**Background**

Builders of gantry waterjet machines, and job shops that refit older ones, buy cutting heads from a catalogue. A fixed vertical nozzle cuts only square edges. They need a two-axis head for abrasive waterjet that turns and tilts the jet, so that a three-axis gantry can cut weld bevels, tapered holes and countersinks. We expect to sell 150 a year.

**Goals**

- Tilt the jet to at least 60 degrees from upright in any direction, over flat sheet, with the nozzle tip 3 to 5 mm from the cut, measured along the jet.
- Follow a closed contour through a full 360 degrees without stopping to unwind.
- Turn each axis at 100 degrees a second or faster.
- Need less than 10 mm of gantry travel to keep the cut in place while the jet tilts.
- Keep the nozzle from sinking when power is cut.

**Constraints**

- Water: 380 MPa, up to 4 litres a minute, through 1/4 inch coned high-pressure tubing with 9/16-18 glands. Garnet arrives by a hose of 6 mm bore.
- Loads: 60 N of jet reaction, 1 kg of abrasive hose, and a 150 N sideways knock on the nozzle, about 50 mm up the jet from the cut, at any tilt.
- Supply: 200 V three-phase servo drives in the machine's cabinet, 250 W rated for the whole head.
- Size: at most 650 mm from nozzle tip to water connection. Hoses apart, everything that turns stays within 250 mm of the upright axis.
- Mass: under 15 kg.
- Mounting: the Z slide has a flat face with two M12 screws 87 mm apart, entering from behind, and two 6 mm pins 52 mm apart on the same line.
- Environment: constant spray of water and garnet, with splash-back from the sheet.

**Design reasoning**

**What the jet and the knock ask**

1. **Aim the jet through the axes.** If the jet's line crosses both axes, its 60 N reaction turns neither. The drives then see weight, acceleration and the 150 N knock.

2. **Lean the second axis at 45 degrees and let everything meet on the sheet.** C is upright. A crosses it at the cutting point, 4 mm below the nozzle tip, so tilting does not move the cut.
   - A horizontal tilt axis 150 mm above the sheet would make the gantry travel 150 × sin 60 = 130 mm sideways, against 10 mm allowed.
   - A 30 degree lean reaches 60 degrees only after a half turn of A, with nothing in hand.
   - At 45 degrees, cos(tilt) = 0.5 + 0.5 cos(A): 60 degrees takes a quarter turn, and A's ±120 degrees reaches 75.5.

**Water through the middle, motors at the side**

3. **Run the steel water tube through both axes.** A coil of stiff tube outside C would lie in the spray. Hollow strain-wave reducers leave bores of 21 and 14 mm. A 13 mm acetal sleeve lines each, round the 6.35 mm tube. The motors stand beside the axes and drive by toothed belt. A swivel above each axis lets the tube turn.

4. **C drive: size 20 reducer, 200 W motor.**
   - The knock, 51 mm up the jet, gives at full tilt 150 × 0.051 × sin 75.5 = 7.4 N m, against 40 N m rated.
   - At full tilt the knock is 13 mm above the sheet and tilts the output bearing with 150 N × (310 − 13) mm = 45 N m. That speaks for this size, whose rollers run on a 70 mm circle; size 14 has 50 mm.
   - The motor gives 0.64 × 1.5 × 101 = 97 N m before losses, so the drive is limited to the reducer's 82 N m peak.
   - Speed is 3000 / 151.5 = 19.8 rpm, or just over 118 degrees a second.

5. **A drive: size 14 reducer, 50 W motor with brake.**
   - The knock acts 51 × sin 45 = 36 mm from A: 5.4 N m.
   - The arm with its cutting head is estimated at 1.7 kg. With the hose, 2.7 kg taken at 95 mm gives 2.7 × 9.81 × sin 45 × 0.095 = 1.8 N m.
   - Together 7.2 N m, against 7.8 rated and 28 peak. The motor gives 0.16 × 151.5 = 24 N m before losses.
   - The brake holds the arm without power. C is upright and needs none.

**Getting the A motor's leads across C**

6. **Coil them like a clock spring.** A slip ring would have to carry 200 V three-phase and encoder signals in a wet head. A loop outside would hang in the garnet. Instead, two flat leads form one band, 2 mm thick and a metre long, between the spindle's 30 mm waist and the collar's 88 mm bore. Packed outward it makes 4.0 turns, packed inward 7.1. C needs two turns of difference for ±360 degrees, so the band never pulls tight.

**Housings that carry the axes**

7. **Mill the housings from 6061-T6.** At 150 a year, castings would need patterns and still be machined on every seat. The link is one billet, 80 mm wide and 46 mm thick round A, so both axes' seats are cut in one piece; an angle plate sets the 45 degrees. The arm is nickel plated.

8. **Make spindle and hub of stainless steel 304.** They carry the threads that hold link and arm. Four M6 screws, 24 mm apart, hold the link. At full tilt the knock puts 150 N × (224 − 13) mm = 32 N m there, or 32 / 0.024 / 2 = 0.67 kN on each of two screws.

**Holding 380 MPa**

9. **Use cold-worked 316, yield 690 MPa or more, never heated.** The tube is weakest under its end thread, about 5.2 mm outside over a 2.15 mm bore. It yields right through at 1.155 × 690 × ln(5.2 / 2.15) = 700 MPa, 1.8 times working pressure. The bore's surface yields earlier, at 690 / √3 × (1 − (2.15 / 5.2)²) = 330 MPa, below working pressure, so every pressure part made in the shop is proof-tested at 520 MPa. The two bent tubes have a bend radius of 32 mm: makers commonly ask for five tube diameters, 5 × 6.35 = 31.75 mm, and a 10 mm bend would be a third of that. Each port of the elbows, couplings and inlet block has a weep hole, so that a leaking cone shows and does not load the gland thread.

10. **Keep wear parts loose in the cutting head.** A 0.33 mm orifice passes about 0.7 × 0.0855 mm² × 872 m/s = 3.1 litres a minute. Below it sit a carbide mixing insert and a 7.14 × 76.2 mm carbide focusing tube, gripped by a collet and nut. The tube changes with one nut. The orifice's stem lets it seat one way up only.

**Keeping garnet out**

11. **Seal each turning gap and add air.** Lip seals close the seam under the collar and the gap at the arm, V-rings sit under the two bushes, and cord lies under the covers. Dry air at 0.05 bar enters at the collar and leaves under the lips. A bent stainless guard shields the lower elbow from splash-back. Its side is 8 mm high, and the arm's tube passes over it with 2 mm to spare; a side of 23 mm would cover more, but strike the tube.

**Making**

- Milled 6061-T6: gearbox body, covers, cable cap, mounting plate, bracket and clamp bar, motor plates, link, A lid, arm. Covers are pocketed from the open side.
- Turned 6061-T6: both flanges and four pulleys; pulley teeth are milled, pinion keyways broached.
- Turned 304: spindle, hub, nozzle nut, collet, abrasive inlets.
- 316: elbows and inlet block milled from bar; nozzle and mixing bodies turned; tubes coned, threaded left-hand, and two of them bent.
- Acetal: sleeves and bushes turned, lead guide milled.
- Laser cut: splash guard, then bent three times; wear ring in hard 301 strip.
- Bought: reducers, motors, belts, swivels, couplings, glands, seals, orifice, carbide parts.

**Assembly and service**

1. Press the output dowels into the loose spindle and hub, so that no pressing force crosses a reducer's bearing.
2. Lay the A leads in the gearbox's channel, then screw in the C reducer and the spindle to it. Tie the leads to the spindle and fit the guide; coil the leads before the flange goes on.
3. Fit wheel, belt, then motor with pinion. The wheel's flange is below and the pinion's above, so each drops in. Draw the motor back to tension the belt.
4. Close the cover and cable cap.
5. Build up the link, feed the A plugs through the drum, bolt the link on, connect and close it.
6. Fit the C tube with its elbow, coupling and swivel, then the arm, with nozzle body and inlet block already on it, and the A tube with its own elbow, coupling and swivel. Add the bent tubes without strain, then the guard.
7. Fit the mixing body with the wear parts, then the mounting plate. Raise pressure in steps and calibrate the cutting point. The absolute encoders need no homing.

**Check against the brief**

- Tilt 60 degrees: met. At 60 the focusing tube's edge clears the sheet by 4 × cos 60 − 1.5 × sin 60 = 0.7 mm. Past about 69 degrees it touches flat sheet, so the last 6 degrees of travel serve only edges and raised work. At 69 degrees the arm's tube is (97 − 75 × 0.28 − 64 × 0.96) × sin 45 − 3.2 = 7 mm above the sheet; at full tilt its bend dips 0.7 mm below the cutting point, and the garnet hose's spigot ends 6.5 mm above that point, sloping 28 degrees down, so the work has to leave the tube and the hose room.
- Closed contour: met, 720 degrees of travel.
- Speed: met, 118 degrees a second on both axes.
- Gantry travel: met, zero by geometry; calibration takes up the build error.
- No sinking: met by the A brake, which has to hold 1.8 / 151.5 = 0.012 N m at the motor; such brakes are commonly made for the motor's rated torque, here 0.16 N m.
- Water: orifice flow, 3.1 of 4 litres a minute, and port sizes met; bought fittings are rated for 415 MPa; strength to be tested, on each part made in the shop, at 520 MPa. Fatigue of tube ends and crossing bores under pressure cycles is still to be worked out, and the bores autofrettaged if it falls short. The two bent tubes are wear parts, and a bend that cracks at 380 MPa can injure whoever stands near, so their 32 mm radius is to be confirmed with the chosen tube maker before release.
- Garnet hose: met, by a 6 mm spigot with a 6.8 mm bead.
- Jet reaction and hose: met; the jet turns neither axis, and weight with the hose puts 1.8 N m on A, against 7.8 rated.
- Knock: met for both drives, 7.4 N m on C and 7.2 on A against peaks of 82 and 28, but on A only 0.6 N m of the rated torque is left for the friction of seals and swivel; beyond that the drive works toward its peak. The arm's single M4 clamp screw on the nozzle body is to be tested. The output bearings' tilting moments, 45 N m on C and 150 N × (160 − 36) mm = 19 N m on A, plus weight, must be compared with their maker's limits.
- Supply: met, 200 + 50 = 250 W of motor rating.
- Height: met, 548 of 650 mm. Radius: met as drawn, 224 of 250 mm; the link's bent tube reaches 212.
- Mass: 13 kg by estimate; to be weighed.
- Mounting: met, M12 threads 87 mm apart and 6 mm holes 52 mm apart, on one line.
- Spray: to be tested.

Trade-offs, the first two still open:

- The mixing body's wall thins to an edge below each inlet thread, where the slanting hole comes out; the body must grow thicker there.
- The dowel pairs of mounting plate and motor cover may need fitting on some heads, until one hole of each pair is made a slot.
- Some edges of the elbows and mounting plate must be broken by hand.
- The A motor's key is 3 mm wide, where the standard gives 2 for its 8 mm shaft; the pinion follows the motor.

design.py (build123d, millimetres) builds the pieces and their assembly, and ends with product, the parts list, where each made piece names the folder of its shop programs. Its other words: bodies: what moves as one, the first standing still; joins: how the copies of a body hold; joints: a tree, each at 0 in the pose drawn; couples: gears, screws, belts and cables; cables: drawn only; order: each copy with the way it comes from, and how far; show: about six seconds of the product at work; stands: false if it is held, hung or bolted down; mounted: what a wall, door or bench holds; part_of: the larger machine; in_place: wound, tied or threaded where it sits; yearly: how many are made in a year; spec: the ratings, loads, sizes and flows of such a product; drives: what moves each axis; tools: tool points with their payload; unit: two parts of one bought reducer or screw. Part 1 of 3:

FILE: design.py
"""AC five-axis waterjet cutting head: an upright C axis, an A axis at 45 degrees, and a jet through the point where they meet."""

import math
from functools import cache

from build123d import *


# The pieces are drawn about the tool point. Link and arm are drawn in a leaning frame: z along A, x down the link.
LEAN = 45
C_POSE = 8
LEAD_IN, EDGE = 0.5, 0.8  # chamfers of seats and of outside edges
FIT = 0.02  # play of a pilot, taken off the shaft
PITCH = {3: 0.5, 4: 0.7, 5: 0.8, 6: 1, 8: 1.25, 12: 1.75}
CLEAR = {3: 3.4, 4: 4.5, 5: 5.5, 6: 6.6, 8: 9}
SINK = {3: 6, 5: 9.5, 6: 11, 8: 15}
CORD_D, GROOVE_W, GROOVE_H = 1.5, 2, 1.15  # sealing cord and its groove
UP, DOWN, FRONT, BACK, LEFT, RIGHT = (0, 0, 1), (0, 0, -1), (0, -1, 0), (0, 1, 0), (-1, 0, 0), (1, 0, 0)
SIN, COS = math.sin(math.radians(LEAN)), math.cos(math.radians(LEAN))


def ring(radius, count, start=0):
    return [(radius * math.cos(a), radius * math.sin(a)) for a in (math.radians(start + 360 * k / count) for k in range(count))]


def pairs(xs, y):
    return [(x, side * y) for x in xs for side in (-1, 1)]


def belt_centres(wheel, pinion, belt):
    """The centre distance at which a belt with so many teeth is taut."""
    step, centres = (wheel - pinion) * BELT_PITCH / math.tau, 60
    for _ in range(20):
        slope = math.asin(step / centres)
        centres = ((belt - (wheel + pinion) / 2) * BELT_PITCH / 2 - step * slope) / math.cos(slope)
    return centres


def pulley_r(teeth):
    return teeth * BELT_PITCH / math.tau - BELT_CORD


# Belt stages: HTD 5M, 9 wide, 1.5 to 1 on both axes
BELT_PITCH, BELT_CORD, BELT_BACK, BELT_W = 5, 0.57, 1.7, 9
TOOTH_R, TOOTH_SINK, RIM = 1.6, 0.55, 2.2  # groove radius, depth of its centre, height of a pulley's flange
C_TEETH, A_TEETH = (36, 24, 55), (30, 20, 53)  # wheel, pinion, belt
C_MOTOR_X, A_MOTOR_X = -belt_centres(*C_TEETH), -belt_centres(*A_TEETH)

# The A motor's two leads are flat, and cross C as one band, coiled like a clock spring between the spindle's waist and the collar
LEAD_T, LEAD_W, LEAD_WAY, LEAD_ANGLE = 2, (9, 4), 14, 234  # thickness; power and encoder lead; their grooves; where they rise, between two reducer screws
COIL_D, COIL_H, COIL_TURNS = (30, 88), 18, 5  # a metre of band lies in 4.0 to 7.1 turns, and the range of C takes it from 4.4 to 6.4
GUIDE_R, GUIDE_HALF, GUIDE_H, GUIDE_FLOOR = (38.5, 45.5), 15, 27, 42  # the block that holds the band's outer end
CHANNEL_Z, CHANNEL_R = 5, (47.5, 56)  # the way on under the reducer: its floor, how far it is open below, and its end
SPINDLE_GROOVE_X, TIE_D, TIE_W = 8, 24, 3  # the inner end is tied into a groove along the spindle

# Hollow strain-wave reducers of size 20 and 14, 100 to 1; z = 0 is the ring's mounting face
C_GEAR = dict(ring=90, rim=95, high=25, rim_h=10.5, boss=0, out=75, drop=14.5, pilot=50, pilot_h=7, shaft=30, bore=21, top=30, holes=ring(42, 12, LEAD_ANGLE + 15), taps=ring(31, 16),
              brim=(17.5, 20.5), cup=24.6, spline=(-8, -1), race=35, roller=4.8, roller_z=11, rollers=40, bearing=42, bearing_z=(8.5, -16))
A_GEAR = dict(ring=70, rim=74, high=20.5, rim_h=9, boss=5.5, out=54, drop=12.5, pilot=36, pilot_h=7.5, shaft=20, bore=14, top=32.5, holes=ring(32, 8), taps=ring(22, 4, 15) + ring(22, 4, 75),
              brim=(14, 16.5), cup=17.9, spline=(-6.5, -1), race=25, roller=4.5, roller_z=8.5, rollers=30, bearing=32, bearing_z=(12, -14.5))
BEARING_W, SEAL_W, AIR = 7, 5, 0.03  # the input shaft's ball bearings (6806, 6804) and seals; running play inside bought units
GEAR_HOLE, GEAR_THREAD = 3.5, 5  # the output's screws pass plain holes in flange and circular spline, 13.5 deep in size 20 and 11.5 in size 14, to M3 threads in the bearing's inner ring
GEAR_RATIO = 101  # the flexspline stands and the circular spline turns
C_WHEEL_SCREWS = ring(12.75, 6)

# Servo motors with the standard 60 and 40 mm flanges and their makers' keyed shafts; z = 0 is the flange face
C_MOTOR = dict(side=60, flange=7, body=62, rear=48, length=80, brake=0, pilot=50, shaft=14, reach=30, key=5, key_l=16, key_z=-19, screw=5, holes=ring(35, 4, 45))
A_MOTOR = dict(side=40, flange=5, body=72, rear=34, length=90, brake=22, pilot=30, shaft=8, reach=25, key=3, key_l=14, key_z=-16, screw=4, holes=ring(23, 4, 45))
POWER_PLUG, ENCODER_PLUG = dict(body=(11, 11, 3.5), key=(8, 8)), dict(body=(8, 12, 2.5), key=(5, 9.5))  # neither enters the other's socket
PLUGS, PLUG_H, PLUG_IN = (POWER_PLUG, ENCODER_PLUG), 12, 4

# Gearbox
BOX_Z, BOX_H, BOX_X, BOX_HALF, BOX_R = 287, 42, (-113, 59), 58, 16
BOX_FLOOR, BOX_SEAT_H, BOX_ROOM_D, BOX_BORE_D = 12, 4, 98, 77
BOX_BELT_X, BOX_BELT_HALF = (-90, -20), 27
BOX_SEAL = ((-98, 53), 52, 24)
HOOD_SCREWS, SPRING_WASHER = pairs((-103, 49), 51), (4.1, 7.6, 0.9)
HOOD_DOWELS = pairs((-106,), 22)
BOX_EARTH, LINK_EARTH, LUG_T, LUG_L = (40, -37), (-100, -28.5), 1.5, 12  # an M4 earth screw in each housing

# C motor cover, whose foot is the lid of the gearbox
HOOD_Z, HOOD_H, HOOD_FOOT = BOX_Z + BOX_H, 92, 29
HOOD_X, HOOD_HALF, HOOD_R = (-100, 55), 54, 26
HOOD_WALL, HOOD_ROOF = 5, 12  # every hole in the roof that lies outside a seal is blind

# Cable cap
CAP_Z, CAP_H, CAP_X, CAP_R, CAP_ROOF = HOOD_Z + HOOD_H, 40, (HOOD_X[0], -25), (HOOD_R, 20), 8
CAP_ROOM = ((-92, -35), 43, (26, 11))
CAP_SEAL = ((-94.5, -33.2), 45.5, (28.5, 12.8))
CAP_SCREWS, CAP_SINK, CAP_NOTCH = pairs((-29,), 28) + pairs((-90.5,), 40), 20, 5  # the first two counterbores are open to the side
CAP_GLANDS = [(-73, -28), (-47, -28)]
CAP_GLAND, CAP_GLAND_D, CAP_GLAND_H = (20, 1.5), 24, 21  # M20 x 1.5
POWER_D, ENCODER_D, CABLE_OFF = 6.5, 5, 3.6  # each holds a cable of C and one of A, so far from its middle

# Mounting plate
PLATE_X, PLATE_W, PLATE_H, PLATE_T, PLATE_R, PLATE_SINK = -5, 110, 75, 19, 9, 9
PLATE_SCREWS = [(PLATE_X + side * 43.5, z) for side in (-1, 1) for z in (9, 35)]
PLATE_TAPS = [(PLATE_X + side * 43.5, 63) for side in (-1, 1)]  # M12, for the Z slide
PLATE_PINS = [(PLATE_X + side * 26, 63) for side in (-1, 1)]  # 6 H7, for the Z slide
PLATE_DOWELS = [(PLATE_X + side * 26, 22) for side in (-1, 1)]
PLATE_RELIEF = 0.3  # the plate bears on the gearbox alone, and the cover lifts off beside it

# Swivel bracket and its clamp bar
BRACKET_W, BRACKET_H, BRACKET_Y, BRACKET_TOE, BRACKET_FOOT = 46, 103, (23, 30), 42, 8
SADDLE_H, SADDLE_Y, BAR_Y = 12, -8, (-17.5, -8.5)
BRACKET_SCREWS, BAR_SCREWS = [(-14, 36.5), (14, 36.5)], (-18.5, 18.5)

# C motor mount
MOUNT_L, MOUNT_HALF, MOUNT_R, MOUNT_H, MOUNT_DECK, MOUNT_GAP = 60, 45, 16, 17, 6, 29
MOUNT_SCREWS, SLIDE = pairs((0,), 38), 2  # the slots let the motor slide this far each way

# C flange with its collar; depths are below the gearbox
FLANGE_D, FLANGE_H, FLANGE_CONE, COLLAR_H = 118, 19, 9, 58
FLANGE_BORE, COLLAR_FLOOR, COLLAR_BORE, FLANGE_PILOT, FLANGE_PILOT_H = 92, 10, 47, 96, 2
FLANGE_SCREWS = ring(54.5, 10)
FLANGE_RING_D = 100  # O-ring 100 x 1.5
SEAM_SEAL_R, SEAM_SEAL_H = (38.5, 42.5), 3
WEAR_R, WEAR_T, DRUM_RIM_H = (38.6, 43), 0.8, 1.4  # the seal runs on a hard steel ring, which lies round a rim on the drum
COLLAR_GLAND, COLLAR_GLAND_Z, COLLAR_SPOT, COLLAR_SPOT_D = (12, 1.5), 41, 49.8, 20  # M12 x 1.5
PURGE_D = 6  # the air hose in that gland

# Spindle
COIL_Z, WAIST_H = BOX_Z - COLLAR_H + COLLAR_FLOOR, 25
C_GEAR_Z = BOX_Z + BOX_FLOOR
SPINDLE_Z, SPINDLE_D, SPINDLE_FLANGE, SPINDLE_SINK = C_GEAR_Z - C_GEAR["drop"], 45, 13, 1
BOLT_R = 17
BOLTS, DOWEL, WAY_D = ring(BOLT_R, 4, 45), [(-BOLT_R, 0)], 8  # the same pattern holds the link and the arm

# Link: a drum about C and a case about A
DRUM_Z, DRUM_D, DRUM_BLEND = (181, 227), 102, 12
LINK_Z, LINK_HALF = (145, 191), 40
DRUM_PILOT_H, DRUM_BOLT_Z, DRUM_ELBOW_Z, DRUM_GLAND_H, GLAND_ROOM_D = 3, 212, 201.5, 11, 20
DRUM_SLOT_Y, DRUM_SPANNER, DRUM_NOTCH = (-31, 30), (19.5, 21, 44), (6.5, 191)  # half width and ends, half width and top
DRUM_WEEP = (-16, 12)  # room before the elbow's weep holes, open below: its end and half width
DRUM_WAY, DRUM_WAY_Z = ((19, 37), 12, 8.5), 186  # the cable way passes one plug beside the other's lead
LINK_FLOOR, LINK_BORE_D, LINK_ROOM_X, LINK_ROOM_HALF = 6, 59, (-114, -44), 24  # a wall parts the motor's room from the reducer's
TUNNEL_D, TUNNEL_X, TUNNEL_H = 56, -29.5, 13  # the belt passes through it, where a T-slot cutter has gone so far from A
A_GEAR_Z = LINK_Z[0] + LINK_FLOOR
SPINDLE_L = SPINDLE_Z - DRUM_Z[1] + DRUM_PILOT_H

# A lid, which stands on three spacers on the reducer and on nothing else, a little below the link's top
LID_T, LID_SIDE, LID_PLAY, LID_SINK = 7.2, 0.5, 0.15, 3.7  # the straight sides are half a radius long
SPACER_L, SPACER_HEX, STUD_OUT, LID_WASHER = 12, 5.5, 5, (3.1, 5.6, 0.5)  # each spacer is the nut of a stud that holds the reducer
LID_Z = A_GEAR_Z + A_GEAR["high"] + SPACER_L
LID_TOP, LID_RING_Z, LID_RECESS_Z = LID_Z + LID_T, LID_T - 2.5, LID_Z - 0.5
LID_SCREWS = [A_GEAR["holes"][k] for k in (0, 2, 6)]
A_GEAR_SCREWS = [p for p in A_GEAR["holes"] if p not in LID_SCREWS]
LID_JACKS = pairs((8.5,), 32.5)  # jacking holes, closed by short screws
LID_ROOM_D, LID_ROOM_H = 52, 2.3  # room for the wheel and the belt

# A motor plate and cover
DECK_L, DECK_HALF, DECK_T, DECK_SCREWS = 46, 33.5, 5, pairs((-14, 14), 29)
DECK_Z = LINK_Z[1] - DECK_T - 0.5
COVER_FOOT_X, COVER_FOOT, COVER_X, COVER_HALF, COVER_R, COVER_H = (-120, -19), 14, (-117, -19), 39, 22, 94
COVER_ROOM, COVER_ROOF = ((-112.5, -43), 34.5, (17.5, 11)), 2.5
COVER_SEAL = ((-116.5, -40.5), 37.25, (20, 7))  # it lies on the link all round, clear of the lid
COVER_SCREWS = pairs((-116, -23), 36)

# A flange and hub
NECK_FLANGE, NECK_D, NECK_H, NECK_SCREWS = 7, 64, 20.5, ring(35, 8, 22.5)
NECK_BORE, NECK_PILOT_H, LIP_SEAL = 55, 2.5, (50, 58, 4)
HUB_Z, HUB_D, HUB_H, HUB_STEP, HUB_STEP_D = A_GEAR_Z - A_GEAR["drop"], 58, 11, 1.5, 52
HUB_CORD_D = 2  # the black ring between hub and arm
HUB_PILOT_D, HUB_PILOT_H, HUB_SINK = 24, 3, 8.5

# Nozzle arm; the clamp's sizes are measured along the jet
ARM_Z, ARM_R, ARM_HALF, ARM_TAPER_X = (89, 111), 28.5, 16, -74
CLAMP_Z, CLAMP_END, CLAMP_D, CLAMP_SLIT, CLAMP_SCREW_Y = (117, 133), -17, 16, 1, -12
ARM_SLOT_H, ARM_BOLT_Z, ARM_GLAND_H = 3, 100, 11
HUB_L = HUB_Z - ARM_Z[1]

# Splash guard
GUARD_T, GUARD_BEND, GUARD_DROP, GUARD_HALF = 1.5, 1.5, 25, 22
GUARD_TAB_X, GUARD_WALL_X, GUARD_NOSE_X, GUARD_SCREWS = -42, -20, 4, pairs((-30,), 14)
GUARD_WING_X, GUARD_FLAP_Y, GUARD_FLAP_H, GUARD_CORNER = (-15, 16), -48.5, 8, 4

# 1/4 inch high-pressure joints: 9/16-18 UNF gland, 1/4-28 UNF left-hand collar, 60 degree cone
TUBE_D, TUBE_BORE, TUBE_TIP, TUBE_PITCH, TUBE_THREAD, TUBE_BEND = 6.35, 2.15, 3.2, 0.907, 14, 32
PORT_D, PORT_PITCH, PORT_CORE, PORT_THREAD, PORT_DEPTH, SEAT_D, PASSAGE_D, WEEP_D = 14.29, 1.411, 12.9, 9.6, 11.8, 4.3, 2.4, 1.5
CONE = math.tan(math.radians(30))
TUBE_IN, TUBE_CONE = PORT_DEPTH + (SEAT_D - TUBE_TIP) / 2 / CONE, (TUBE_D - TUBE_TIP) / 2 / CONE
GLAND_IN, GLAND_OUT, GLAND_HEX, GLAND_HEX_H, COLLAR_D, COLLAR_IN = 7.4, 3, 15.9, 6.4, 9.5, (1.4, 9.4)
ELBOW_W, ELBOW_H, ELBOW_DROP, ELBOW_Y, ELBOW_SINK = 20, 24.5, 15.2, (-24, 21), 8.5
COUPLING_L, COUPLING_HEX, C_COUPLING_Z, A_COUPLING_Z = 28, 19, 450, 208
SWIVEL_D, SWIVEL_L, SWIVEL_NUT_D, SWIVEL_NUT_H, SWIVEL_GAP, SWIVEL_PORT_Z = 28, 53, 31, 13, 12, 44
C_SWIVEL_Z, A_SWIVEL_Z = (z + COUPLING_L + SWIVEL_GAP for z in (C_COUPLING_Z, A_COUPLING_Z))
ARM_ELBOW_Z = ARM_Z[0] + ARM_SLOT_H
C_TUBE_L, A_TUBE_L = C_COUPLING_Z - DRUM_ELBOW_Z + 2 * TUBE_IN, A_COUPLING_Z - ARM_ELBOW_Z + 2 * TUBE_IN
LINK_TUBE_Y, ARM_TUBE_Y = (75, 57), -64

# Guard sleeves and the white bushes
SLEEVE_D, SLEEVE_BORE, SLEEVE_THREAD, SLEEVE_FOOT, SLEEVE_END = 13, 6.5, (10, 1), 22, 7  # M10 x 1
BUSH_D, BUSH_H, BUSH_GAP, BUSH_STEM, BUSH_HOLE, BUSH_THREAD = 26, 4.5, 2.5, 16, 16.5, SLEEVE_END + 1.5
V_RING_D, V_RING_H, V_RING_SET = 24, 4.5, 0.7  # a V-ring of size 16 as fitted, sunk into the bush, and how far its lip is bent back
STRETCH = 0.975  # a rubber ring's bore is drawn at this share of its seat
C_BUSH_L, A_BUSH_L = 16.5, 6.7  # their stems, which seat on the sleeves
C_BUSH_Z, A_BUSH_Z = CAP_Z + BUSH_GAP - C_BUSH_L, LID_TOP + BUSH_GAP - A_BUSH_L
C_SLEEVE_Z, A_SLEEVE_Z = SPINDLE_Z - C_GEAR["pilot_h"] - 0.5, HUB_Z - A_GEAR["pilot_h"] - 0.5
C_SLEEVE_L, A_SLEEVE_L = C_BUSH_Z - C_SLEEVE_Z, A_BUSH_Z - A_SLEEVE_Z

# Pulleys; z = 0 is the end of the reducer's shaft or the motor's flange face
# A wheel's flange is below and a pinion's above, so the belt drops over the wheel and the pinion into the belt
C_WHEEL = dict(teeth=C_TEETH[0], low=-3, high=10.5, flange=3.3, seat=C_GEAR["shaft"], bore=18, room=33, room_h=3.5)
A_WHEEL = dict(teeth=A_TEETH[0], low=-10.5, high=1.5, flange=0.8, seat=A_GEAR["shaft"], bore=14.5, room=37, room_h=4.4)
A_WHEEL_SET_Z = -3
C_PINION = dict(teeth=C_TEETH[1], high=-6.1, flange=1, belt=-17.5, low=-28, hub=23, set_z=-23, set=4, motor=C_MOTOR)
A_PINION = dict(teeth=A_TEETH[1], high=-6.1, flange=1, belt=-17.5, low=-24.5, hub=20, set_z=-21.3, set=3, motor=A_MOTOR)
BELT_PLAY = 0.2  # between a belt and its wheel's flange
C_MOTOR_Z, A_MOTOR_Z = HOOD_Z + MOUNT_H, DECK_Z + DECK_T

# Cutting head; heights are above the tool point
INLET_Z, INLET_W, INLET_Y, INLET_EDGE = 134, 24, (-ELBOW_Y[1], 11), 2
BODY_HEX, SMALL_HEX, BODY_D, BODY_SHOULDER, BODY_THREAD = 19, 16, 19, 17.6, (12, 1)
MIXER_Z, MIXER_BAND, MIXER_BAND_D, MIXER_D, MIXER_THREAD, MIXER_NECK_Z = (50.5, 112), (76, 83), 20.5, 17.5, (16, 1), 60
MIXER_FLARE = (98, 104)  # the hexagon by which the orifice is tightened runs out in this cone
MIXER_FLATS_Z = 74  # the lower flats hold the body while the nut is turned
BODY_NECK_Z = MIXER_Z[1] + 0.3  # the orifice seats before this shoulder does
STAND_OFF, FOCUS_D, FOCUS_L, FOCUS_BORE = 4, 7.14, 76.2, 1.02  # the axes meet on the work, this far below the focusing tube
INSERT_Z, INSERT_D, INSERT_H, CHAMBER_D = STAND_OFF + FOCUS_L, 9, 13, 4
ORIFICE_Z, ORIFICE_D, ORIFICE_H, JET_D = INSERT_Z + INSERT_H, 10.9, 3, 0.33
ORIFICE_STEM = (3.9, 2.5)  # it enters the insert, so the orifice seats one way up only
FEED_Z, FEED_ANGLE, FEED_SEAT, FEED_D, FEED_BORE, FEED_L, FEED_THREAD_L = 82, 35, 11, 6, 3, 14, 6  # each inlet's tip enters the insert and keys it
FEED_BEAD = 6.8  # holds a hose of 6 or 6.35 mm bore
FEED_THREAD = (5, 0.5)
LAND_D, LAND_H = 4.5, 0.3  # the narrow land that seals on the orifice
NUT_Z, NUT_THREAD_L = (43, 59), 10.5
COLLET_Z, COLLET_D, COLLET_BORE, COLLET_HEAD, COLLET_CONE, COLLET_SLIT = 32, 12, 7.16, 14.6, (44, 47.5), 1.5

LEANING = Plane(origin=(0, 0, 0), x_dir=(COS, 0, -SIN), z_dir=(SIN, 0, COS)).location  # the link's frame in the upright one
UPRIGHT = LEANING.inverse()


# ---------------------------------------------------------------- sketches and features

def at(points, z):
    return [(x, y, z) for x, y in points]


def moved(place, point):
    return tuple((place * Pos(*point)).position)


def turned(place, way):
    return tuple(Vector(moved(place, way)) - place.position)


def level(z, sketch):
    return sketch.moved(Pos(0, 0, z))


def slab(xs, half, radius=0):
    """A rectangle about the x axis; radius is one number, or one for each end."""
    with BuildSketch() as plan:
        with Locations((sum(xs) / 2, 0)):
            Rectangle(xs[1] - xs[0], 2 * half)
        for x, r in zip(xs, radius if isinstance(radius, tuple) else (radius, radius)):
            if r:
                fillet([v for v in plan.vertices() if abs(v.X - x) < 1e-6], r)
    return plan.sketch


def inset(xs, half, radius, wall):
    return slab((xs[0] + wall, xs[1] - wall), half - wall, tuple(r - wall for r in radius) if isinstance(radius, tuple) else radius - wall)


def groove(path):
    with BuildSketch() as plan:
        add(inset(*path, -GROOVE_W / 2))
        add(inset(*path, GROOVE_W / 2), mode=Mode.SUBTRACT)
    return plan.sketch


def annulus(inner, outer):
    with BuildSketch() as plan:
        Circle(outer)
        Circle(inner, mode=Mode.SUBTRACT)
    return plan.sketch


def hexagon(flats, rotation=0):
    with BuildSketch() as plan:
        RegularPolygon(flats / 2, 6, major_radius=False, rotation=rotation)
    return plan.sketch


def beyond_hexagon(flats):
    """What is milled off a round piece to leave a hexagon."""
    with BuildSketch() as plan:
        Circle(flats)
        add(hexagon(flats), mode=Mode.SUBTRACT)
    return plan.sketch


def slots(points, width):
    with BuildSketch() as plan:
        with Locations(*points):
            SlotCenterToCenter(2 * SLIDE, width)
    return plan.sketch


def chamfered(points):
    """The corners of a profile; a third number chamfers that corner."""
    corners = []
    for k, (u, v, *size) in enumerate(points):
        for other in (points[k - 1], points[(k + 1) % len(points)]) if size else ():
            share = size[0] / math.dist((u, v), other[:2])
            corners.append((u + (other[0] - u) * share, v + (other[1] - v) * share))
        corners += [] if size else [(u, v)]
    return corners


def section(points):
    """A profile in the x-z plane, to revolve about z or to extrude along y."""
    with BuildSketch(Plane.XZ) as profile:
        Polygon(*chamfered(points), align=None)
    return profile.sketch


def holes(points, way, d, depth):
    with Locations(*[Plane(origin=p, z_dir=way) for p in points]):
        Cylinder(d / 2, depth, align=(Align.CENTER, Align.CENTER, Align.MIN), mode=Mode.SUBTRACT)


def tapped(points, way, size, depth, blind=True):
    holes(points, way, size, depth)
    if blind:
        holes(points, way, size - PITCH[size], depth + 2 * PITCH[size])


def sunk(points, way, size, sink, depth):
    holes(points, way, SINK[size], sink)
    holes(points, way, CLEAR[size], depth)


def lead_in(point, way, d):
    with Locations(Plane(origin=point, z_dir=way)):
        Cone(d / 2 + LEAD_IN, d / 2, LEAD_IN, align=(Align.CENTER, Align.CENTER, Align.MIN), mode=Mode.SUBTRACT)


def seat(point, way, d, depth):
    holes([point], way, d, depth)
    lead_in(point, way, d)


def port(point, way, passage):
    """A 1/4 inch high-pressure port (F250C) and the passage behind it."""
    cone = (SEAT_D - PASSAGE_D) / 2 / CONE
    profile = [(0, 0), (PORT_D / 2, 0), (PORT_D / 2, PORT_THREAD), (PORT_CORE / 2, PORT_THREAD), (PORT_CORE / 2, PORT_DEPTH), (SEAT_D / 2, PORT_DEPTH),
               (PASSAGE_D / 2, PORT_DEPTH + cone), (PASSAGE_D / 2, passage), (0, passage)]
    revolve(section(profile).moved(Plane(origin=point, z_dir=way).location), Axis(point, way), mode=Mode.SUBTRACT)


def rim(part, z):
    """The outer edges of the flat face at height z."""
    return max((f for f in part.faces().filter_by(Plane.XY) if abs(f.center().Z - z) < 1e-6), key=lambda f: f.bounding_box().diagonal).outer_wire().edges()


def revolved(profile):
    with BuildPart() as piece:
        revolve(section(profile), Axis.Z)
    return piece.part


# ---------------------------------------------------------------- the fixed unit

def box_room():
    with BuildSketch() as plan:
        Circle(BOX_ROOM_D / 2)
        add(slab(BOX_BELT_X, BOX_BELT_HALF, (20, 0)))
    return plan.sketch


def lead_channel(end):
    return slab((SPINDLE_D / 2, end), LEAD_WAY / 2, 4.5).moved(Rot(0, 0, LEAD_ANGLE))


def on_back(points, y):
    return [(x, y, z) for x, z in points]


def shifted(points, dx):
    return [(x + dx, y) for x, y in points]


def make_gearbox_body():
    with BuildPart() as body:
        extrude(slab(BOX_X, BOX_HALF, BOX_R), BOX_H)
        chamfer(rim(body, 0), EDGE)
        chamfer(rim(body, BOX_H), LEAD_IN)
        extrude(level(BOX_FLOOR + BOX_SEAT_H, box_room()), BOX_H, mode=Mode.SUBTRACT)
        seat((0, 0, BOX_FLOOR + BOX_SEAT_H), DOWN, C_GEAR["ring"], BOX_SEAT_H)
        holes([(0, 0, 0)], UP, BOX_BORE_D, BOX_FLOOR)
        seat((0, 0, 0), UP, FLANGE_PILOT, FLANGE_PILOT_H + 0.5)
        extrude(level(CHANNEL_Z, lead_channel(CHANNEL_R[1])), BOX_H, mode=Mode.SUBTRACT)
        extrude(lead_channel(CHANNEL_R[0]), CHANNEL_Z, mode=Mode.SUBTRACT)
        extrude(level(BOX_H, groove(BOX_SEAL)), -GROOVE_H, mode=Mode.SUBTRACT)
        tapped(at(C_GEAR["holes"], BOX_FLOOR), DOWN, 3, BOX_FLOOR, blind=False)
        tapped(at(FLANGE_SCREWS, 0), UP, 3, 7)
        tapped(at(HOOD_SCREWS, BOX_H), DOWN, 4, 12)
        tapped(at(shifted(MOUNT_SCREWS, C_MOTOR_X), BOX_H), DOWN, 5, 9)
        tapped(at([BOX_EARTH], BOX_H), DOWN, 4, 8)
        holes(at(HOOD_DOWELS, BOX_H), DOWN, 4, 6)
        tapped(on_back(PLATE_SCREWS, BOX_HALF), FRONT, 8, 12)
        holes(on_back(PLATE_DOWELS, BOX_HALF), FRONT, 6, 8)
    return body.part


def make_c_motor_cover():
    with BuildPart() as cover:
        extrude(slab(BOX_X, BOX_HALF, BOX_R), HOOD_FOOT)
        chamfer(rim(cover, HOOD_FOOT), EDGE)
        chamfer(rim(cover, 0), LEAD_IN)
        extrude(slab(HOOD_X, HOOD_HALF, HOOD_R), HOOD_H)
        chamfer(rim(cover, HOOD_H), LEAD_IN)
        extrude(inset(HOOD_X, HOOD_HALF, HOOD_R, HOOD_WALL), HOOD_H - HOOD_ROOF, mode=Mode.SUBTRACT)
        extrude(level(HOOD_H, slab(*CAP_ROOM)), -HOOD_ROOF, mode=Mode.SUBTRACT)
        seat((0, 0, HOOD_H), DOWN, BUSH_HOLE, HOOD_ROOF)
        holes(at(HOOD_SCREWS, HOOD_FOOT), DOWN, CLEAR[4], HOOD_FOOT)
        holes(at(HOOD_DOWELS, 0), UP, 4, 7)
        tapped(at(CAP_SCREWS, HOOD_H), DOWN, 3, 6)
        tapped(at(BRACKET_SCREWS, HOOD_H), DOWN, 4, 9.2)
    return cover.part


def cap_notches():
    with BuildSketch() as plan:
        with Locations(*shifted(CAP_SCREWS[:2], CAP_NOTCH)):
            SlotCenterToCenter(2 * CAP_NOTCH, CAP_NOTCH)
    return plan.sketch


def make_cable_cap():
    with BuildPart() as cap:
        extrude(slab(CAP_X, HOOD_HALF, CAP_R), CAP_H)
        chamfer(rim(cap, CAP_H) + rim(cap, 0), LEAD_IN)
        extrude(slab(*CAP_ROOM), CAP_H - CAP_ROOF, mode=Mode.SUBTRACT)
        extrude(groove(CAP_SEAL), GROOVE_H, mode=Mode.SUBTRACT)
        holes(at(CAP_GLANDS, CAP_H), DOWN, CAP_GLAND[0], CAP_ROOF)
        sunk(at(CAP_SCREWS, CAP_H), DOWN, 3, CAP_SINK, CAP_H)
        extrude(level(CAP_H, cap_notches()), -CAP_SINK, mode=Mode.SUBTRACT)
    return cap.part


def plate_outline():
    return slab((PLATE_X - PLATE_W / 2, PLATE_X + PLATE_W / 2), PLATE_H / 2, PLATE_R).moved(Pos(0, PLATE_H / 2))


def plate_relief():
    return slab((-PLATE_W, PLATE_W), PLATE_H / 2).moved(Pos(0, BOX_H - LEAD_IN + PLATE_H / 2))


def make_mounting_plate():
    """Drawn lying down: z = 0 is the face toward the Z slide."""
    with BuildPart() as plate:
        extrude(plate_outline(), PLATE_T)
        chamfer(rim(plate, 0) + rim(plate, PLATE_T), EDGE)
        extrude(level(PLATE_T, plate_relief()), -PLATE_RELIEF, mode=Mode.SUBTRACT)
        sunk(at(PLATE_SCREWS, 0), UP, 8, PLATE_SINK, PLATE_T)
        tapped(at(PLATE_TAPS, 0), UP, 12, PLATE_T, blind=False)
        holes(at(PLATE_PINS, 0), UP, 6, PLATE_T)
        holes(at(PLATE_DOWELS, PLATE_T), DOWN, 6, 9)
    return plate.part


def saddle_slot():
    with BuildSketch() as plan:
        Circle(SWIVEL_D / 2)
        Rectangle(SWIVEL_D, 2 * SWIVEL_D, align=(Align.CENTER, Align.MAX))
    return plan.sketch


def make_swivel_bracket():
    front, back = BRACKET_Y
    with BuildPart() as bracket:
        with BuildSketch(Plane.YZ):
            Polygon((front, 0), (BRACKET_TOE, 0), (BRACKET_TOE, BRACKET_FOOT), (back, BRACKET_FOOT), (back, BRACKET_H), (SADDLE_Y, BRACKET_H),
                    (SADDLE_Y, BRACKET_H - SADDLE_H), (front, BRACKET_H - SADDLE_H), align=None)
        extrude(amount=BRACKET_W / 2, both=True)
        extrude(level(BRACKET_H, saddle_slot()), -SADDLE_H, mode=Mode.SUBTRACT)
        holes(at(BRACKET_SCREWS, 0), UP, CLEAR[4], BRACKET_FOOT)
        tapped([(x, SADDLE_Y, BRACKET_H - SADDLE_H / 2) for x in BAR_SCREWS], BACK, 4, 8)
    return bracket.part


def bar_outline():
    with BuildSketch() as plan:
        with Locations((0, sum(BAR_Y) / 2)):
            Rectangle(BRACKET_W, BAR_Y[1] - BAR_Y[0])
        Circle(SWIVEL_D / 2, mode=Mode.SUBTRACT)
    return plan.sketch


def make_clamp_bar():
    with BuildPart() as bar:
        extrude(bar_outline(), SADDLE_H)
        holes([(x, BAR_Y[0], SADDLE_H / 2) for x in BAR_SCREWS], BACK, CLEAR[4], BAR_Y[1] - BAR_Y[0])
    return bar.part


def mount_outline():
    return slab((-MOUNT_L / 2, MOUNT_L / 2), MOUNT_HALF, MOUNT_R)


def make_c_motor_mount():
    with BuildPart() as mount:
        extrude(mount_outline(), MOUNT_H)
        extrude(slab((-MOUNT_L, MOUNT_L), MOUNT_GAP), MOUNT_H - MOUNT_DECK, mode=Mode.SUBTRACT)
        seat((0, 0, MOUNT_H), DOWN, C_MOTOR["pilot"], MOUNT_DECK)
        tapped(at(C_MOTOR["holes"], MOUNT_H), DOWN, C_MOTOR["screw"], MOUNT_DECK, blind=False)
        extrude(slots(MOUNT_SCREWS, CLEAR[5]), MOUNT_H, mode=Mode.SUBTRACT)
    return mount.part


C_FLANGE = [(FLANGE_BORE / 2, FLANGE_PILOT_H), ((FLANGE_PILOT - FIT) / 2, FLANGE_PILOT_H, LEAD_IN), ((FLANGE_PILOT - FIT) / 2, 0), (FLANGE_D / 2, 0, LEAD_IN),
            (FLANGE_D / 2, -FLANGE_H), (DRUM_D / 2, -FLANGE_H - FLANGE_CONE), (DRUM_D / 2, -COLLAR_H, EDGE), (COLLAR_BORE / 2, -COLLAR_H, LEAD_IN),
            (COLLAR_BORE / 2, COIL_Z - BOX_Z, LEAD_IN), (COIL_D[1] / 2, COIL_Z - BOX_Z), (COIL_D[1] / 2, COIL_Z + COIL_H - BOX_Z),
            (FLANGE_BORE / 2, COIL_Z + COIL_H + 2 - BOX_Z)]
FLANGE_GROOVE_R = (FLANGE_RING_D + CORD_D) / 2


def make_c_flange():
    with BuildPart() as flange:
        revolve(section(C_FLANGE), Axis.Z)
        extrude(annulus(FLANGE_GROOVE_R - GROOVE_W / 2, FLANGE_GROOVE_R + GROOVE_W / 2), -GROOVE_H, mode=Mode.SUBTRACT)
        extrude(level(-COLLAR_H, annulus(*SEAM_SEAL_R)), SEAM_SEAL_H + WEAR_T, mode=Mode.SUBTRACT)
        sunk(at(FLANGE_SCREWS, -FLANGE_H - FLANGE_CONE), UP, 3, FLANGE_CONE, FLANGE_H + FLANGE_CONE)
        holes([(COLLAR_SPOT, 0, -COLLAR_GLAND_Z)], RIGHT, COLLAR_SPOT_D, 3)
        holes([(COLLAR_SPOT, 0, -COLLAR_GLAND_Z)], LEFT, COLLAR_GLAND[0], 8)
    return flange.part


GUIDE_SCREWS = [moved(Rot(0, 0, -LEAD_ANGLE), (*C_GEAR["holes"][k], 0))[:2] for k in (0, -1)]  # they share two of the reducer's tapped holes


def guide_outline():
    with BuildSketch() as plan:
        add(annulus(*GUIDE_R))
        add(slab((0, FLANGE_BORE), GUIDE_HALF), mode=Mode.INTERSECT)
    return plan.sketch


def make_lead_guide():
    with BuildPart() as guide:
        extrude(guide_outline(), GUIDE_H, dir=DOWN)
        extrude(slab((GUIDE_FLOOR, FLANGE_BORE), LEAD_WAY / 2), -GUIDE_H, mode=Mode.SUBTRACT)
        holes(at(GUIDE_SCREWS, 0), DOWN, CLEAR[3], GUIDE_H)
    return guide.part


def make_wear_ring():
    with BuildPart() as piece:
        extrude(annulus(*WEAR_R), WEAR_T)
    return piece.part


# ---------------------------------------------------------------- outputs and pulleys

def output_bore(gear, length):
    """The inside of spindle and hub, upward: the tube's way, the sleeve's thread and the seat of the reducer's pilot."""
    floor, (d, pitch) = -gear["pilot_h"] - 0.5, SLEEVE_THREAD
    thread = floor - SLEEVE_FOOT - 1.5 * pitch
    way = [(WAY_D / 2, -length), (WAY_D / 2, thread - 2 * pitch), ((d - pitch) / 2, thread - 2 * pitch), ((d - pitch) / 2, thread), (d / 2, thread)] if thread > -length else [(d / 2, -length)]
    return [*way, (d / 2, floor), (gear["pilot"] / 2, floor), (gear["pilot"] / 2, 0, LEAD_IN)]


STEM_R, WAIST_Z = (SPINDLE_D - FIT) / 2, COIL_Z - SPINDLE_Z
C_SPINDLE = [(C_GEAR["out"] / 2, 0, LEAD_IN), (C_GEAR["out"] / 2, -SPINDLE_FLANGE, LEAD_IN), (STEM_R, -SPINDLE_FLANGE), (STEM_R, WAIST_Z + WAIST_H),
             (COIL_D[0] / 2, WAIST_Z + WAIST_H), (COIL_D[0] / 2, WAIST_Z + TIE_W), (TIE_D / 2, WAIST_Z + TIE_W), (TIE_D / 2, WAIST_Z), (STEM_R, WAIST_Z),
             (STEM_R, -SPINDLE_L, EDGE), *output_bore(C_GEAR, SPINDLE_L)]


def spindle_groove():
    """It is open to the side, so the leads are laid in with their plugs on."""
    low, high = -SPINDLE_L - LEAD_WAY, WAIST_Z + WAIST_H - 1
    with BuildSketch(Plane.YZ.offset(SPINDLE_GROOVE_X)) as plan:
        with Locations((0, (low + high) / 2)):
            SlotOverall(high - low, LEAD_WAY, rotation=90)
    return plan.sketch


def make_c_spindle():
    with BuildPart() as spindle:
        revolve(section(C_SPINDLE), Axis.Z)
        extrude(spindle_groove(), STEM_R, mode=Mode.SUBTRACT)
        sunk(at(C_GEAR["taps"], -SPINDLE_FLANGE), UP, 3, SPINDLE_SINK, SPINDLE_FLANGE)
        tapped(at(BOLTS, -SPINDLE_L), UP, 6, 10)
        holes(at(DOWEL, -SPINDLE_L), UP, 4, 6)
    return spindle.part


A_HUB = [(LIP_SEAL[0] / 2, 0, EDGE), (LIP_SEAL[0] / 2, HUB_STEP + HUB_H - HUB_L), (HUB_D / 2, HUB_STEP + HUB_H - HUB_L, LEAD_IN), (HUB_D / 2, HUB_STEP - HUB_L, LEAD_IN),
         (HUB_STEP_D / 2, HUB_STEP - HUB_L), (HUB_STEP_D / 2, -HUB_L), ((HUB_PILOT_D - FIT) / 2, -HUB_L), ((HUB_PILOT_D - FIT) / 2, -HUB_L - HUB_PILOT_H, LEAD_IN),
         *output_bore(A_GEAR, HUB_L + HUB_PILOT_H)]


def make_a_hub():
    with BuildPart() as hub:
        revolve(section(A_HUB), Axis.Z)
        sunk(at(A_GEAR["taps"], -HUB_L), UP, 3, HUB_SINK, HUB_L)
        tapped(at(BOLTS, -HUB_L), UP, 5, 10.5)
        holes(at(DOWEL, -HUB_L), UP, 4, 6)
    return hub.part


A_FLANGE = [(NECK_BORE / 2, NECK_PILOT_H), ((LINK_BORE_D - FIT) / 2, NECK_PILOT_H, LEAD_IN), ((LINK_BORE_D - FIT) / 2, 0), (LINK_HALF, 0, LEAD_IN), (LINK_HALF, -NECK_FLANGE, LEAD_IN),
            (NECK_D / 2, -NECK_FLANGE), (NECK_D / 2, -NECK_H, EDGE), (LIP_SEAL[1] / 2, -NECK_H, LEAD_IN), (LIP_SEAL[1] / 2, LIP_SEAL[2] - NECK_H), (NECK_BORE / 2, LIP_SEAL[2] - NECK_H)]


def make_a_flange():
    with BuildPart() as flange:
        revolve(section(A_FLANGE), Axis.Z)
        holes(at(NECK_SCREWS, 0), DOWN, CLEAR[3], NECK_FLANGE)
    return flange.part


def tooth_gaps(teeth):
    """The grooves of an HTD 5M pulley; they stop at its flange."""
    with BuildSketch() as plan:
        with PolarLocations(pulley_r(teeth) - TOOTH_SINK + TOOTH_R, teeth):
            SlotCenterToCenter(2 * TOOTH_R, 2 * TOOTH_R)
    return plan.sketch


def wheel_profile(w):
    r = pulley_r(w["teeth"])
    outside = [(r, w["high"], LEAD_IN), (r, w["low"] + w["flange"]), (r + RIM, w["low"] + w["flange"]), (r + RIM, w["low"])]
    if w is C_WHEEL:  # a room for the screw heads on top
        return [*outside, (w["seat"] / 2, w["low"], LEAD_IN), (w["seat"] / 2, 0), (w["bore"] / 2, 0), (w["bore"] / 2, w["high"] - w["room_h"]),
                (w["room"] / 2, w["high"] - w["room_h"]), (w["room"] / 2, w["high"])]
    return [*outside, (w["room"] / 2, w["low"]), (w["room"] / 2, w["low"] + w["room_h"]), (w["seat"] / 2, w["low"] + w["room_h"], LEAD_IN), (w["seat"] / 2, 0),
            (w["bore"] / 2, 0), (w["bore"] / 2, w["high"])]


def wheel(w):
    with BuildPart() as pulley:
        revolve(section(wheel_profile(w)), Axis.Z)
        extrude(level(w["low"] + w["flange"], tooth_gaps(w["teeth"])), w["high"] - w["low"], mode=Mode.SUBTRACT)
    return pulley.part


def make_c_wheel():
    with BuildPart() as pulley:
        add(wheel(C_WHEEL))
        holes(at(C_WHEEL_SCREWS, 0), UP, CLEAR[3], C_WHEEL["high"])
    return pulley.part


def make_a_wheel():
    with BuildPart() as pulley:
        add(wheel(A_WHEEL))
        for x, y in ring(1, 3):
            holes([(0, 0, A_WHEEL_SET_Z)], (x, y, 0), 3, pulley_r(A_WHEEL["teeth"]))
    return pulley.part


def pinion_profile(p):
    r, bore = pulley_r(p["teeth"]), p["motor"]["shaft"] / 2
    return [(bore, p["high"], LEAD_IN), (r + RIM, p["high"]), (r + RIM, p["high"] - p["flange"]), (r, p["high"] - p["flange"]), (r, p["belt"], LEAD_IN), (p["hub"] / 2, p["belt"]),
            (p["hub"] / 2, p["low"], LEAD_IN), (bore, p["low"])]


def key_top(motor):
    return motor["shaft"] / 2 + 0.4 * motor["key"]


def pinion(p):
    motor = p["motor"]
    with BuildPart() as pulley:
        revolve(section(pinion_profile(p)), Axis.Z)
        extrude(level(p["belt"], tooth_gaps(p["teeth"])), p["high"] - p["flange"] - p["belt"], mode=Mode.SUBTRACT)
        extrude(slab((0, key_top(motor) + 0.2), motor["key"] / 2), p["low"], mode=Mode.SUBTRACT)  # keyway, DIN 6885
        holes([(0, 0, p["set_z"])], BACK, p["set"], p["hub"] / 2)
    return pulley.part


def make_c_pinion():
    return pinion(C_PINION)


def make_a_pinion():
    return pinion(A_PINION)


def sleeve_profile(length):
    r, root, relief = SLEEVE_THREAD[0] / 2, SLEEVE_THREAD[0] / 2 - 0.65, 1.5
    return [(SLEEVE_BORE / 2, -SLEEVE_FOOT), (r, -SLEEVE_FOOT, 0.6), (r, -relief), (root, -relief), (root, 0), (SLEEVE_D / 2, 0), (SLEEVE_D / 2, length), (root, length),
            (root, length + relief), (r, length + relief), (r, length + SLEEVE_END, 0.6), (SLEEVE_BORE / 2, length + SLEEVE_END)]


def make_c_sleeve():
    return revolved(sleeve_profile(C_SLEEVE_L))


def make_a_sleeve():
    return revolved(sleeve_profile(A_SLEEVE_L))


def bush_profile(stem):
    (d, pitch), thread = SLEEVE_THREAD, BUSH_THREAD
    return [(d / 2, 0), (BUSH_STEM / 2, 0, LEAD_IN), (BUSH_STEM / 2, stem), (BUSH_D / 2, stem), (BUSH_D / 2, stem + BUSH_H, LEAD_IN), (SLEEVE_BORE / 2, stem + BUSH_H),
            (SLEEVE_BORE / 2, thread + 1.6 * pitch), ((d - pitch) / 2, thread + 1.6 * pitch), ((d - pitch) / 2, thread), (d / 2, thread)]


def bush(stem):
    with BuildPart() as piece:
        revolve(section(bush_profile(stem)), Axis.Z)
        extrude(level(stem, annulus(BUSH_STEM / 2, V_RING_D / 2)), V_RING_H - BUSH_GAP, mode=Mode.SUBTRACT)
    return piece.part


def make_c_bush():
    return bush(C_BUSH_L)


def make_a_bush():
    return bush(A_BUSH_L)


# ---------------------------------------------------------------- the link

def drum_plan(reach):
    """The link seen along C."""
    with BuildSketch() as plan:
        Circle(DRUM_D / 2)
        add(slab((0, reach), LINK_HALF))
        fillet([v for v in plan.vertices() if 0 < v.X < DRUM_D / 2 and abs(v.Y) > 1], DRUM_BLEND)
    return plan.sketch


def case_plan(start):
    """The link seen along A."""
    with BuildSketch() as plan:
        Circle(LINK_HALF)
        add(slab((start, 0), LINK_HALF))
    return plan.sketch


def crank(low, high, under, top, end):
    """Side profile, in the upright frame, of a level slab that bends down into a leaning one, which ends at x = 0 of the leaning frame."""
    return [(end, low), ((under - low * COS) / SIN, low), (under * SIN, under * COS), (top * SIN, top * COS), ((top - high * COS) / SIN, high), (end, high)]


def link_rooms():
    with BuildSketch() as plan:
        Circle(A_GEAR["rim"] / 2)
        add(slab(LINK_ROOM_X, LINK_ROOM_HALF, 10.5))
    return plan.sketch


def belt_tunnel():
    with BuildSketch() as plan:
        with Locations((TUNNEL_X / 2, 0)):
            SlotCenterToCenter(-TUNNEL_X, TUNNEL_D)
    return plan.sketch


def lid_outline(play):
    """Round, with straight sides as far as the motor cover."""
    r = A_GEAR["rim"] / 2 - play
    x, y = ring(r, 1, 90 + 2 * math.degrees(math.atan(LID_SIDE)))[0]
    with BuildSketch() as plan:
        with BuildLine():
            FilletPolyline((0, r), (-r * LID_SIDE, r), (x, y), radius=6 - play)
            ThreePointArc((x, y), (-r, 0), (x, -y))
            FilletPolyline((x, -y), (-r * LID_SIDE, -r), (0, -r), radius=6 - play)
            ThreePointArc((0, -r), (r, 0), (0, r))
        make_face()
    return plan.sketch


def deck_recess():
    return slab((2 * A_MOTOR_X - LINK_ROOM_X[1], LINK_ROOM_X[1]), DECK_HALF + 0.2, 3.5)


def elbow_room():
    """Under the drum: a slot that holds the elbow, room for a spanner on its gland, and room before its weep holes."""
    half, near, far = DRUM_SPANNER
    with BuildSketch() as plan:
        with Locations((0, sum(DRUM_SLOT_Y) / 2)):
            RectangleRounded(ELBOW_W + 0.2, DRUM_SLOT_Y[1] - DRUM_SLOT_Y[0], 5.5)
        with Locations((0, (near + far) / 2)):
            RectangleRounded(2 * half, far - near, 5.5)
        add(slab((DRUM_WEEP[0], 0), DRUM_WEEP[1], 5.5))
    return plan.sketch


def drum_notch():
    return slab((-DRUM_NOTCH[0], DRUM_NOTCH[0]), 15).moved(Pos(0, DRUM_D / 2))


def make_link():
    (low, high), (under, top) = DRUM_Z, LINK_Z
    with BuildPart() as drum:
        extrude(drum_plan(top), high)
        extrude(section(crank(low, high, under, top, -DRUM_D)), DRUM_D, both=True, mode=Mode.INTERSECT)
        with BuildSketch(Plane.XY.offset(high)):
            Circle(SEAM_SEAL_R[0])
        extrude(amount=DRUM_RIM_H)
        seat((0, 0, high + DRUM_RIM_H), DOWN, SPINDLE_D, DRUM_RIM_H + DRUM_PILOT_H)
        holes(at(DOWEL, high - DRUM_PILOT_H), DOWN, 4, 7)
        extrude(level(DRUM_WAY_Z, slab(*DRUM_WAY)), high + DRUM_RIM_H - DRUM_WAY_Z, mode=Mode.SUBTRACT)
        extrude(level(low, elbow_room()), DRUM_ELBOW_Z - low, mode=Mode.SUBTRACT)
        extrude(level(low, drum_notch()), DRUM_NOTCH[1] - low, mode=Mode.SUBTRACT)
        holes([(0, 0, DRUM_ELBOW_Z)], UP, GLAND_ROOM_D, DRUM_GLAND_H)
        holes([(0, 0, low)], UP, WAY_D, high - low)
        sunk(at(BOLTS, low), UP, 6, DRUM_BOLT_Z - low, high - low)
        tapped([(0, -BOLT_R, DRUM_ELBOW_Z)], UP, 5, 10.5)
    with BuildPart() as link:
        add(drum.part.moved(UPRIGHT))
        extrude(level(under, case_plan(-LINK_HALF)), top - under)
        extrude(level(A_GEAR_Z, link_rooms()), top - A_GEAR_Z, mode=Mode.SUBTRACT)
        extrude(level(LID_RECESS_Z, lid_outline(0)), top - LID_RECESS_Z, mode=Mode.SUBTRACT)
        extrude(level(DECK_Z, deck_recess()), top - DECK_Z, mode=Mode.SUBTRACT)
        extrude(level(DECK_Z, belt_tunnel()), -TUNNEL_H, mode=Mode.SUBTRACT)
        seat((0, 0, under), UP, LINK_BORE_D, LINK_FLOOR)
        tapped(at(A_GEAR["holes"] + NECK_SCREWS, under), UP, 3, LINK_FLOOR, blind=False)
        tapped(at(shifted(DECK_SCREWS, A_MOTOR_X), DECK_Z), DOWN, 3, 7.5)
        tapped(at(COVER_SCREWS, top), DOWN, 3, 7)
        tapped(at([LINK_EARTH], top), DOWN, 4, 8)
    return link.part

def lid_room():
    """Round over the wheel, and open toward the tunnel, so that the belt runs clear of the lid."""
    with BuildSketch() as plan:
        with Locations((TUNNEL_X / 2, 0)):
            SlotCenterToCenter(-TUNNEL_X, LID_ROOM_D)
    return plan.sketch


def make_a_lid():
    with BuildPart() as lid:
        extrude(lid_outline(LID_PLAY), LID_T)
        extrude(level(LID_RING_Z - GROOVE_W / 2, annulus(1, A_GEAR["rim"])), GROOVE_W, mode=Mode.SUBTRACT)
        extrude(lid_outline(GROOVE_H), LID_T)  # the floor of the O-ring's groove
        extrude(lid_room(), LID_ROOM_H, mode=Mode.SUBTRACT)
        sunk(at(LID_SCREWS, LID_T), DOWN, 3, LID_SINK, LID_T)
        seat((0, 0, LID_T), DOWN, BUSH_HOLE, LID_T)
        tapped(at(LID_JACKS, LID_T), DOWN, 3, LID_T, blind=False)
    return lid.part


def deck_outline():
    return slab((-DECK_L / 2, DECK_L / 2), DECK_HALF, 4)


def make_a_motor_plate():
    with BuildPart() as plate:
        extrude(deck_outline(), DECK_T)
        seat((0, 0, DECK_T), DOWN, A_MOTOR["pilot"], DECK_T)
        tapped(at(A_MOTOR["holes"], DECK_T), DOWN, A_MOTOR["screw"], DECK_T, blind=False)
        extrude(slots(DECK_SCREWS, CLEAR[3]), DECK_T, mode=Mode.SUBTRACT)
    return plate.part


def cover_foot():
    return slab(COVER_FOOT_X, LINK_HALF, 1)


def make_a_motor_cover():
    with BuildPart() as cover:
        extrude(cover_foot(), COVER_FOOT)
        extrude(slab(COVER_X, COVER_HALF, COVER_R), COVER_H)
        chamfer(rim(cover, COVER_H), EDGE)
        chamfer(rim(cover, 0), 0.4)
        extrude(slab(*COVER_ROOM), COVER_H - COVER_ROOF, mode=Mode.SUBTRACT)
        extrude(groove(COVER_SEAL), GROOVE_H, mode=Mode.SUBTRACT)
        holes(at(COVER_SCREWS, 0), UP, CLEAR[3], COVER_FOOT)
    return cover.part


# ---------------------------------------------------------------- the arm and the cutting head

def arm_plan(end):
    """The arm seen along A: round about the hub, tapering to the clamp."""
    touch = math.atan2(ARM_HALF, ARM_TAPER_X) - math.acos(ARM_R / math.hypot(ARM_TAPER_X, ARM_HALF))
    x, y = ARM_R * math.cos(touch), ARM_R * math.sin(touch)
    with BuildSketch() as plan:
        with BuildLine():
            Polyline((x, y), (ARM_TAPER_X, ARM_HALF), (end, ARM_HALF), (end, -ARM_HALF), (ARM_TAPER_X, -ARM_HALF), (x, -y))
            ThreePointArc((x, -y), (ARM_R, 0), (x, y))
        make_face()
    return plan.sketch


def arm_side():
    """The arm's side profile in the leaning frame."""
    corners = [moved(UPRIGHT, (x, 0, z))[::2] for x, z in crank(*CLAMP_Z, *ARM_Z, CLAMP_END)]
    return [(2 * ARM_R, z) if abs(x) < 1e-6 else (x, z) for x, z in corners]


def clamp_slit():
    return slab((-CLAMP_SLIT / 2, CLAMP_SLIT / 2), ARM_HALF).moved(Pos(0, -ARM_HALF))


CLAMP_SCREW = (CLAMP_END, CLAMP_SCREW_Y, sum(CLAMP_Z) / 2)


def make_nozzle_arm():
    (under, top), (low, high) = ARM_Z, CLAMP_Z
    with BuildPart() as arm:
        extrude(arm_plan(-high), top)
        extrude(section(arm_side()), 2 * ARM_R, both=True, mode=Mode.INTERSECT)
        seat((0, 0, top), DOWN, HUB_PILOT_D, HUB_PILOT_H + 0.5)
        holes(at(DOWEL, top), DOWN, 4, 7)
        extrude(level(under, slab((-ELBOW_W / 2 - 0.1, ELBOW_W / 2 + 0.1), 2 * ARM_R)), ARM_SLOT_H, mode=Mode.SUBTRACT)
        holes([(0, 0, ARM_ELBOW_Z)], UP, GLAND_ROOM_D, ARM_GLAND_H)
        holes([(0, 0, under)], UP, WAY_D, top - under)
        sunk(at(BOLTS, under), UP, 5, ARM_BOLT_Z - under, top - under)
        tapped([(0, BOLT_R, ARM_ELBOW_Z)], UP, 5, 10.5)
        tapped(at(GUARD_SCREWS, under), UP, 8, 13)
        seat(moved(UPRIGHT, (0, 0, high)), turned(UPRIGHT, DOWN), CLAMP_D, high - low)
        extrude(level(low, clamp_slit()).moved(UPRIGHT), high - low, mode=Mode.SUBTRACT)
        holes([moved(UPRIGHT, CLAMP_SCREW)], turned(UPRIGHT, RIGHT), CLEAR[4], -CLAMP_END)
        tapped([moved(UPRIGHT, CLAMP_SCREW)], turned(UPRIGHT, RIGHT), 4, 26.5)
    return arm.part


def make_splash_guard():
    """z = 0 is the face that lies on the arm."""
    t, r, floor = GUARD_T, GUARD_BEND, -GUARD_DROP
    with BuildPart() as guard:
        with BuildSketch(Plane.XZ) as side:
            Polygon((GUARD_TAB_X, 0), (GUARD_TAB_X, -t), (GUARD_WALL_X, -t), (GUARD_WALL_X, floor), (GUARD_NOSE_X + GUARD_HALF + 1, floor),
                    (GUARD_NOSE_X + GUARD_HALF + 1, floor + t), (GUARD_WALL_X + t, floor + t), (GUARD_WALL_X + t, 0), align=None)
            for x, z, radius in ((GUARD_WALL_X, -t, r), (GUARD_WALL_X + t, 0, r + t), (GUARD_WALL_X + t, floor + t, r), (GUARD_WALL_X, floor, r + t)):
                fillet(side.vertices().sort_by_distance((x, z, 0))[0], radius)
        extrude(amount=GUARD_HALF + 1, both=True)
        with BuildSketch():
            add(slab((GUARD_TAB_X, GUARD_NOSE_X), GUARD_HALF, (GUARD_CORNER, 0)))
            with Locations((GUARD_NOSE_X, 0)):
                Circle(GUARD_HALF)
        extrude(amount=floor, mode=Mode.INTERSECT)
        with BuildSketch(Plane.YZ.offset(GUARD_WING_X[0])) as wing:
            Polygon((GUARD_FLAP_Y, floor), (0, floor), (0, floor + t), (GUARD_FLAP_Y + t, floor + t), (GUARD_FLAP_Y + t, floor + GUARD_FLAP_H),
                    (GUARD_FLAP_Y, floor + GUARD_FLAP_H), align=None)
            for y, z, radius in ((GUARD_FLAP_Y + t, floor + t, r), (GUARD_FLAP_Y, floor, r + t)):
                fillet(wing.vertices().sort_by_distance((y, z, 0))[0], radius)
        extrude(amount=GUARD_WING_X[1] - GUARD_WING_X[0])
        fillet([e for e in guard.edges().filter_by(Axis.Y) if e.center().Y < -GUARD_HALF and abs(e.center().Z - floor - GUARD_FLAP_H) < 1e-6], GUARD_CORNER)
        holes(at(GUARD_SCREWS, 0), DOWN, CLEAR[8], t)
    return guard.part


WEEP_IN = PORT_DEPTH - 1  # a weep hole opens into each port just above its floor
CROSS_PASSAGE = ELBOW_Y[1] - 0.3


def elbow_outline():
    return slab((-ELBOW_W / 2, ELBOW_W / 2), (ELBOW_Y[1] - ELBOW_Y[0]) / 2, 1.5).moved(Pos(0, sum(ELBOW_Y) / 2))


def make_elbow():
    with BuildPart() as elbow:
        extrude(elbow_outline(), -ELBOW_H)
        port((0, 0, 0), DOWN, ELBOW_DROP + 1)
        port((0, ELBOW_Y[1], -ELBOW_DROP), FRONT, CROSS_PASSAGE)
        holes([(0, 0, -WEEP_IN), (0, ELBOW_Y[1] - WEEP_IN, -ELBOW_DROP)], LEFT, WEEP_D, ELBOW_W / 2)
        sunk([(0, -BOLT_R, -ELBOW_H)], UP, 5, ELBOW_SINK, ELBOW_H)
    return elbow.part


def inlet_outline():
    with BuildSketch() as plan:
        with Locations((0, sum(INLET_Y) / 2)):
            Rectangle(INLET_W, INLET_Y[1] - INLET_Y[0])
        chamfer(plan.vertices(), INLET_EDGE)
    return plan.sketch


def make_inlet_block():
    with BuildPart() as block:
        extrude(inlet_outline(), ELBOW_H)
        chamfer(rim(block, 0) + rim(block, ELBOW_H), EDGE)
        port((0, 0, 0), UP, ELBOW_DROP + 1)
        port((0, INLET_Y[0], ELBOW_DROP), BACK, CROSS_PASSAGE)
        holes([(0, 0, WEEP_IN), (0, INLET_Y[0] + WEEP_IN, ELBOW_DROP)], RIGHT, WEEP_D, INLET_W / 2)
    return block.part


HEX_R = 11  # bar over the corners of a 19 mm hexagon
BODY_TIP, BODY_TOP = ORIFICE_Z + ORIFICE_H, INLET_Z + TUBE_IN
NOZZLE_BODY = [(PASSAGE_D / 2, BODY_TIP), (LAND_D / 2, BODY_TIP), (BODY_THREAD[0] / 2 - 0.7, BODY_TIP + LAND_H), (BODY_THREAD[0] / 2, BODY_TIP + LAND_H + 0.7),
               (BODY_THREAD[0] / 2, BODY_NECK_Z - 1.5), (BODY_THREAD[0] / 2 - 0.7, BODY_NECK_Z - 1.5),
               (BODY_THREAD[0] / 2 - 0.7, BODY_NECK_Z), (BODY_SHOULDER / 2, BODY_NECK_Z), (BODY_SHOULDER / 2, CLAMP_Z[0]),
               ((CLAMP_D - FIT) / 2, CLAMP_Z[0]), ((CLAMP_D - FIT) / 2, INLET_Z - 2, LEAD_IN), (PORT_D / 2 - 1, INLET_Z - 2), (PORT_D / 2 - 1, INLET_Z + 0.5), (PORT_D / 2, INLET_Z + 0.5),
               (PORT_D / 2, INLET_Z + GLAND_IN, 1), (TUBE_D / 2, INLET_Z + GLAND_IN), (TUBE_D / 2, BODY_TOP - TUBE_CONE), (TUBE_TIP / 2, BODY_TOP), (PASSAGE_D / 2, BODY_TOP)]


def make_nozzle_body():
    with BuildPart() as body:
        revolve(section(NOZZLE_BODY), Axis.Z)
        extrude(level(BODY_NECK_Z, beyond_hexagon(SMALL_HEX)), CLAMP_Z[0] - BODY_NECK_Z, mode=Mode.SUBTRACT)
    return body.part
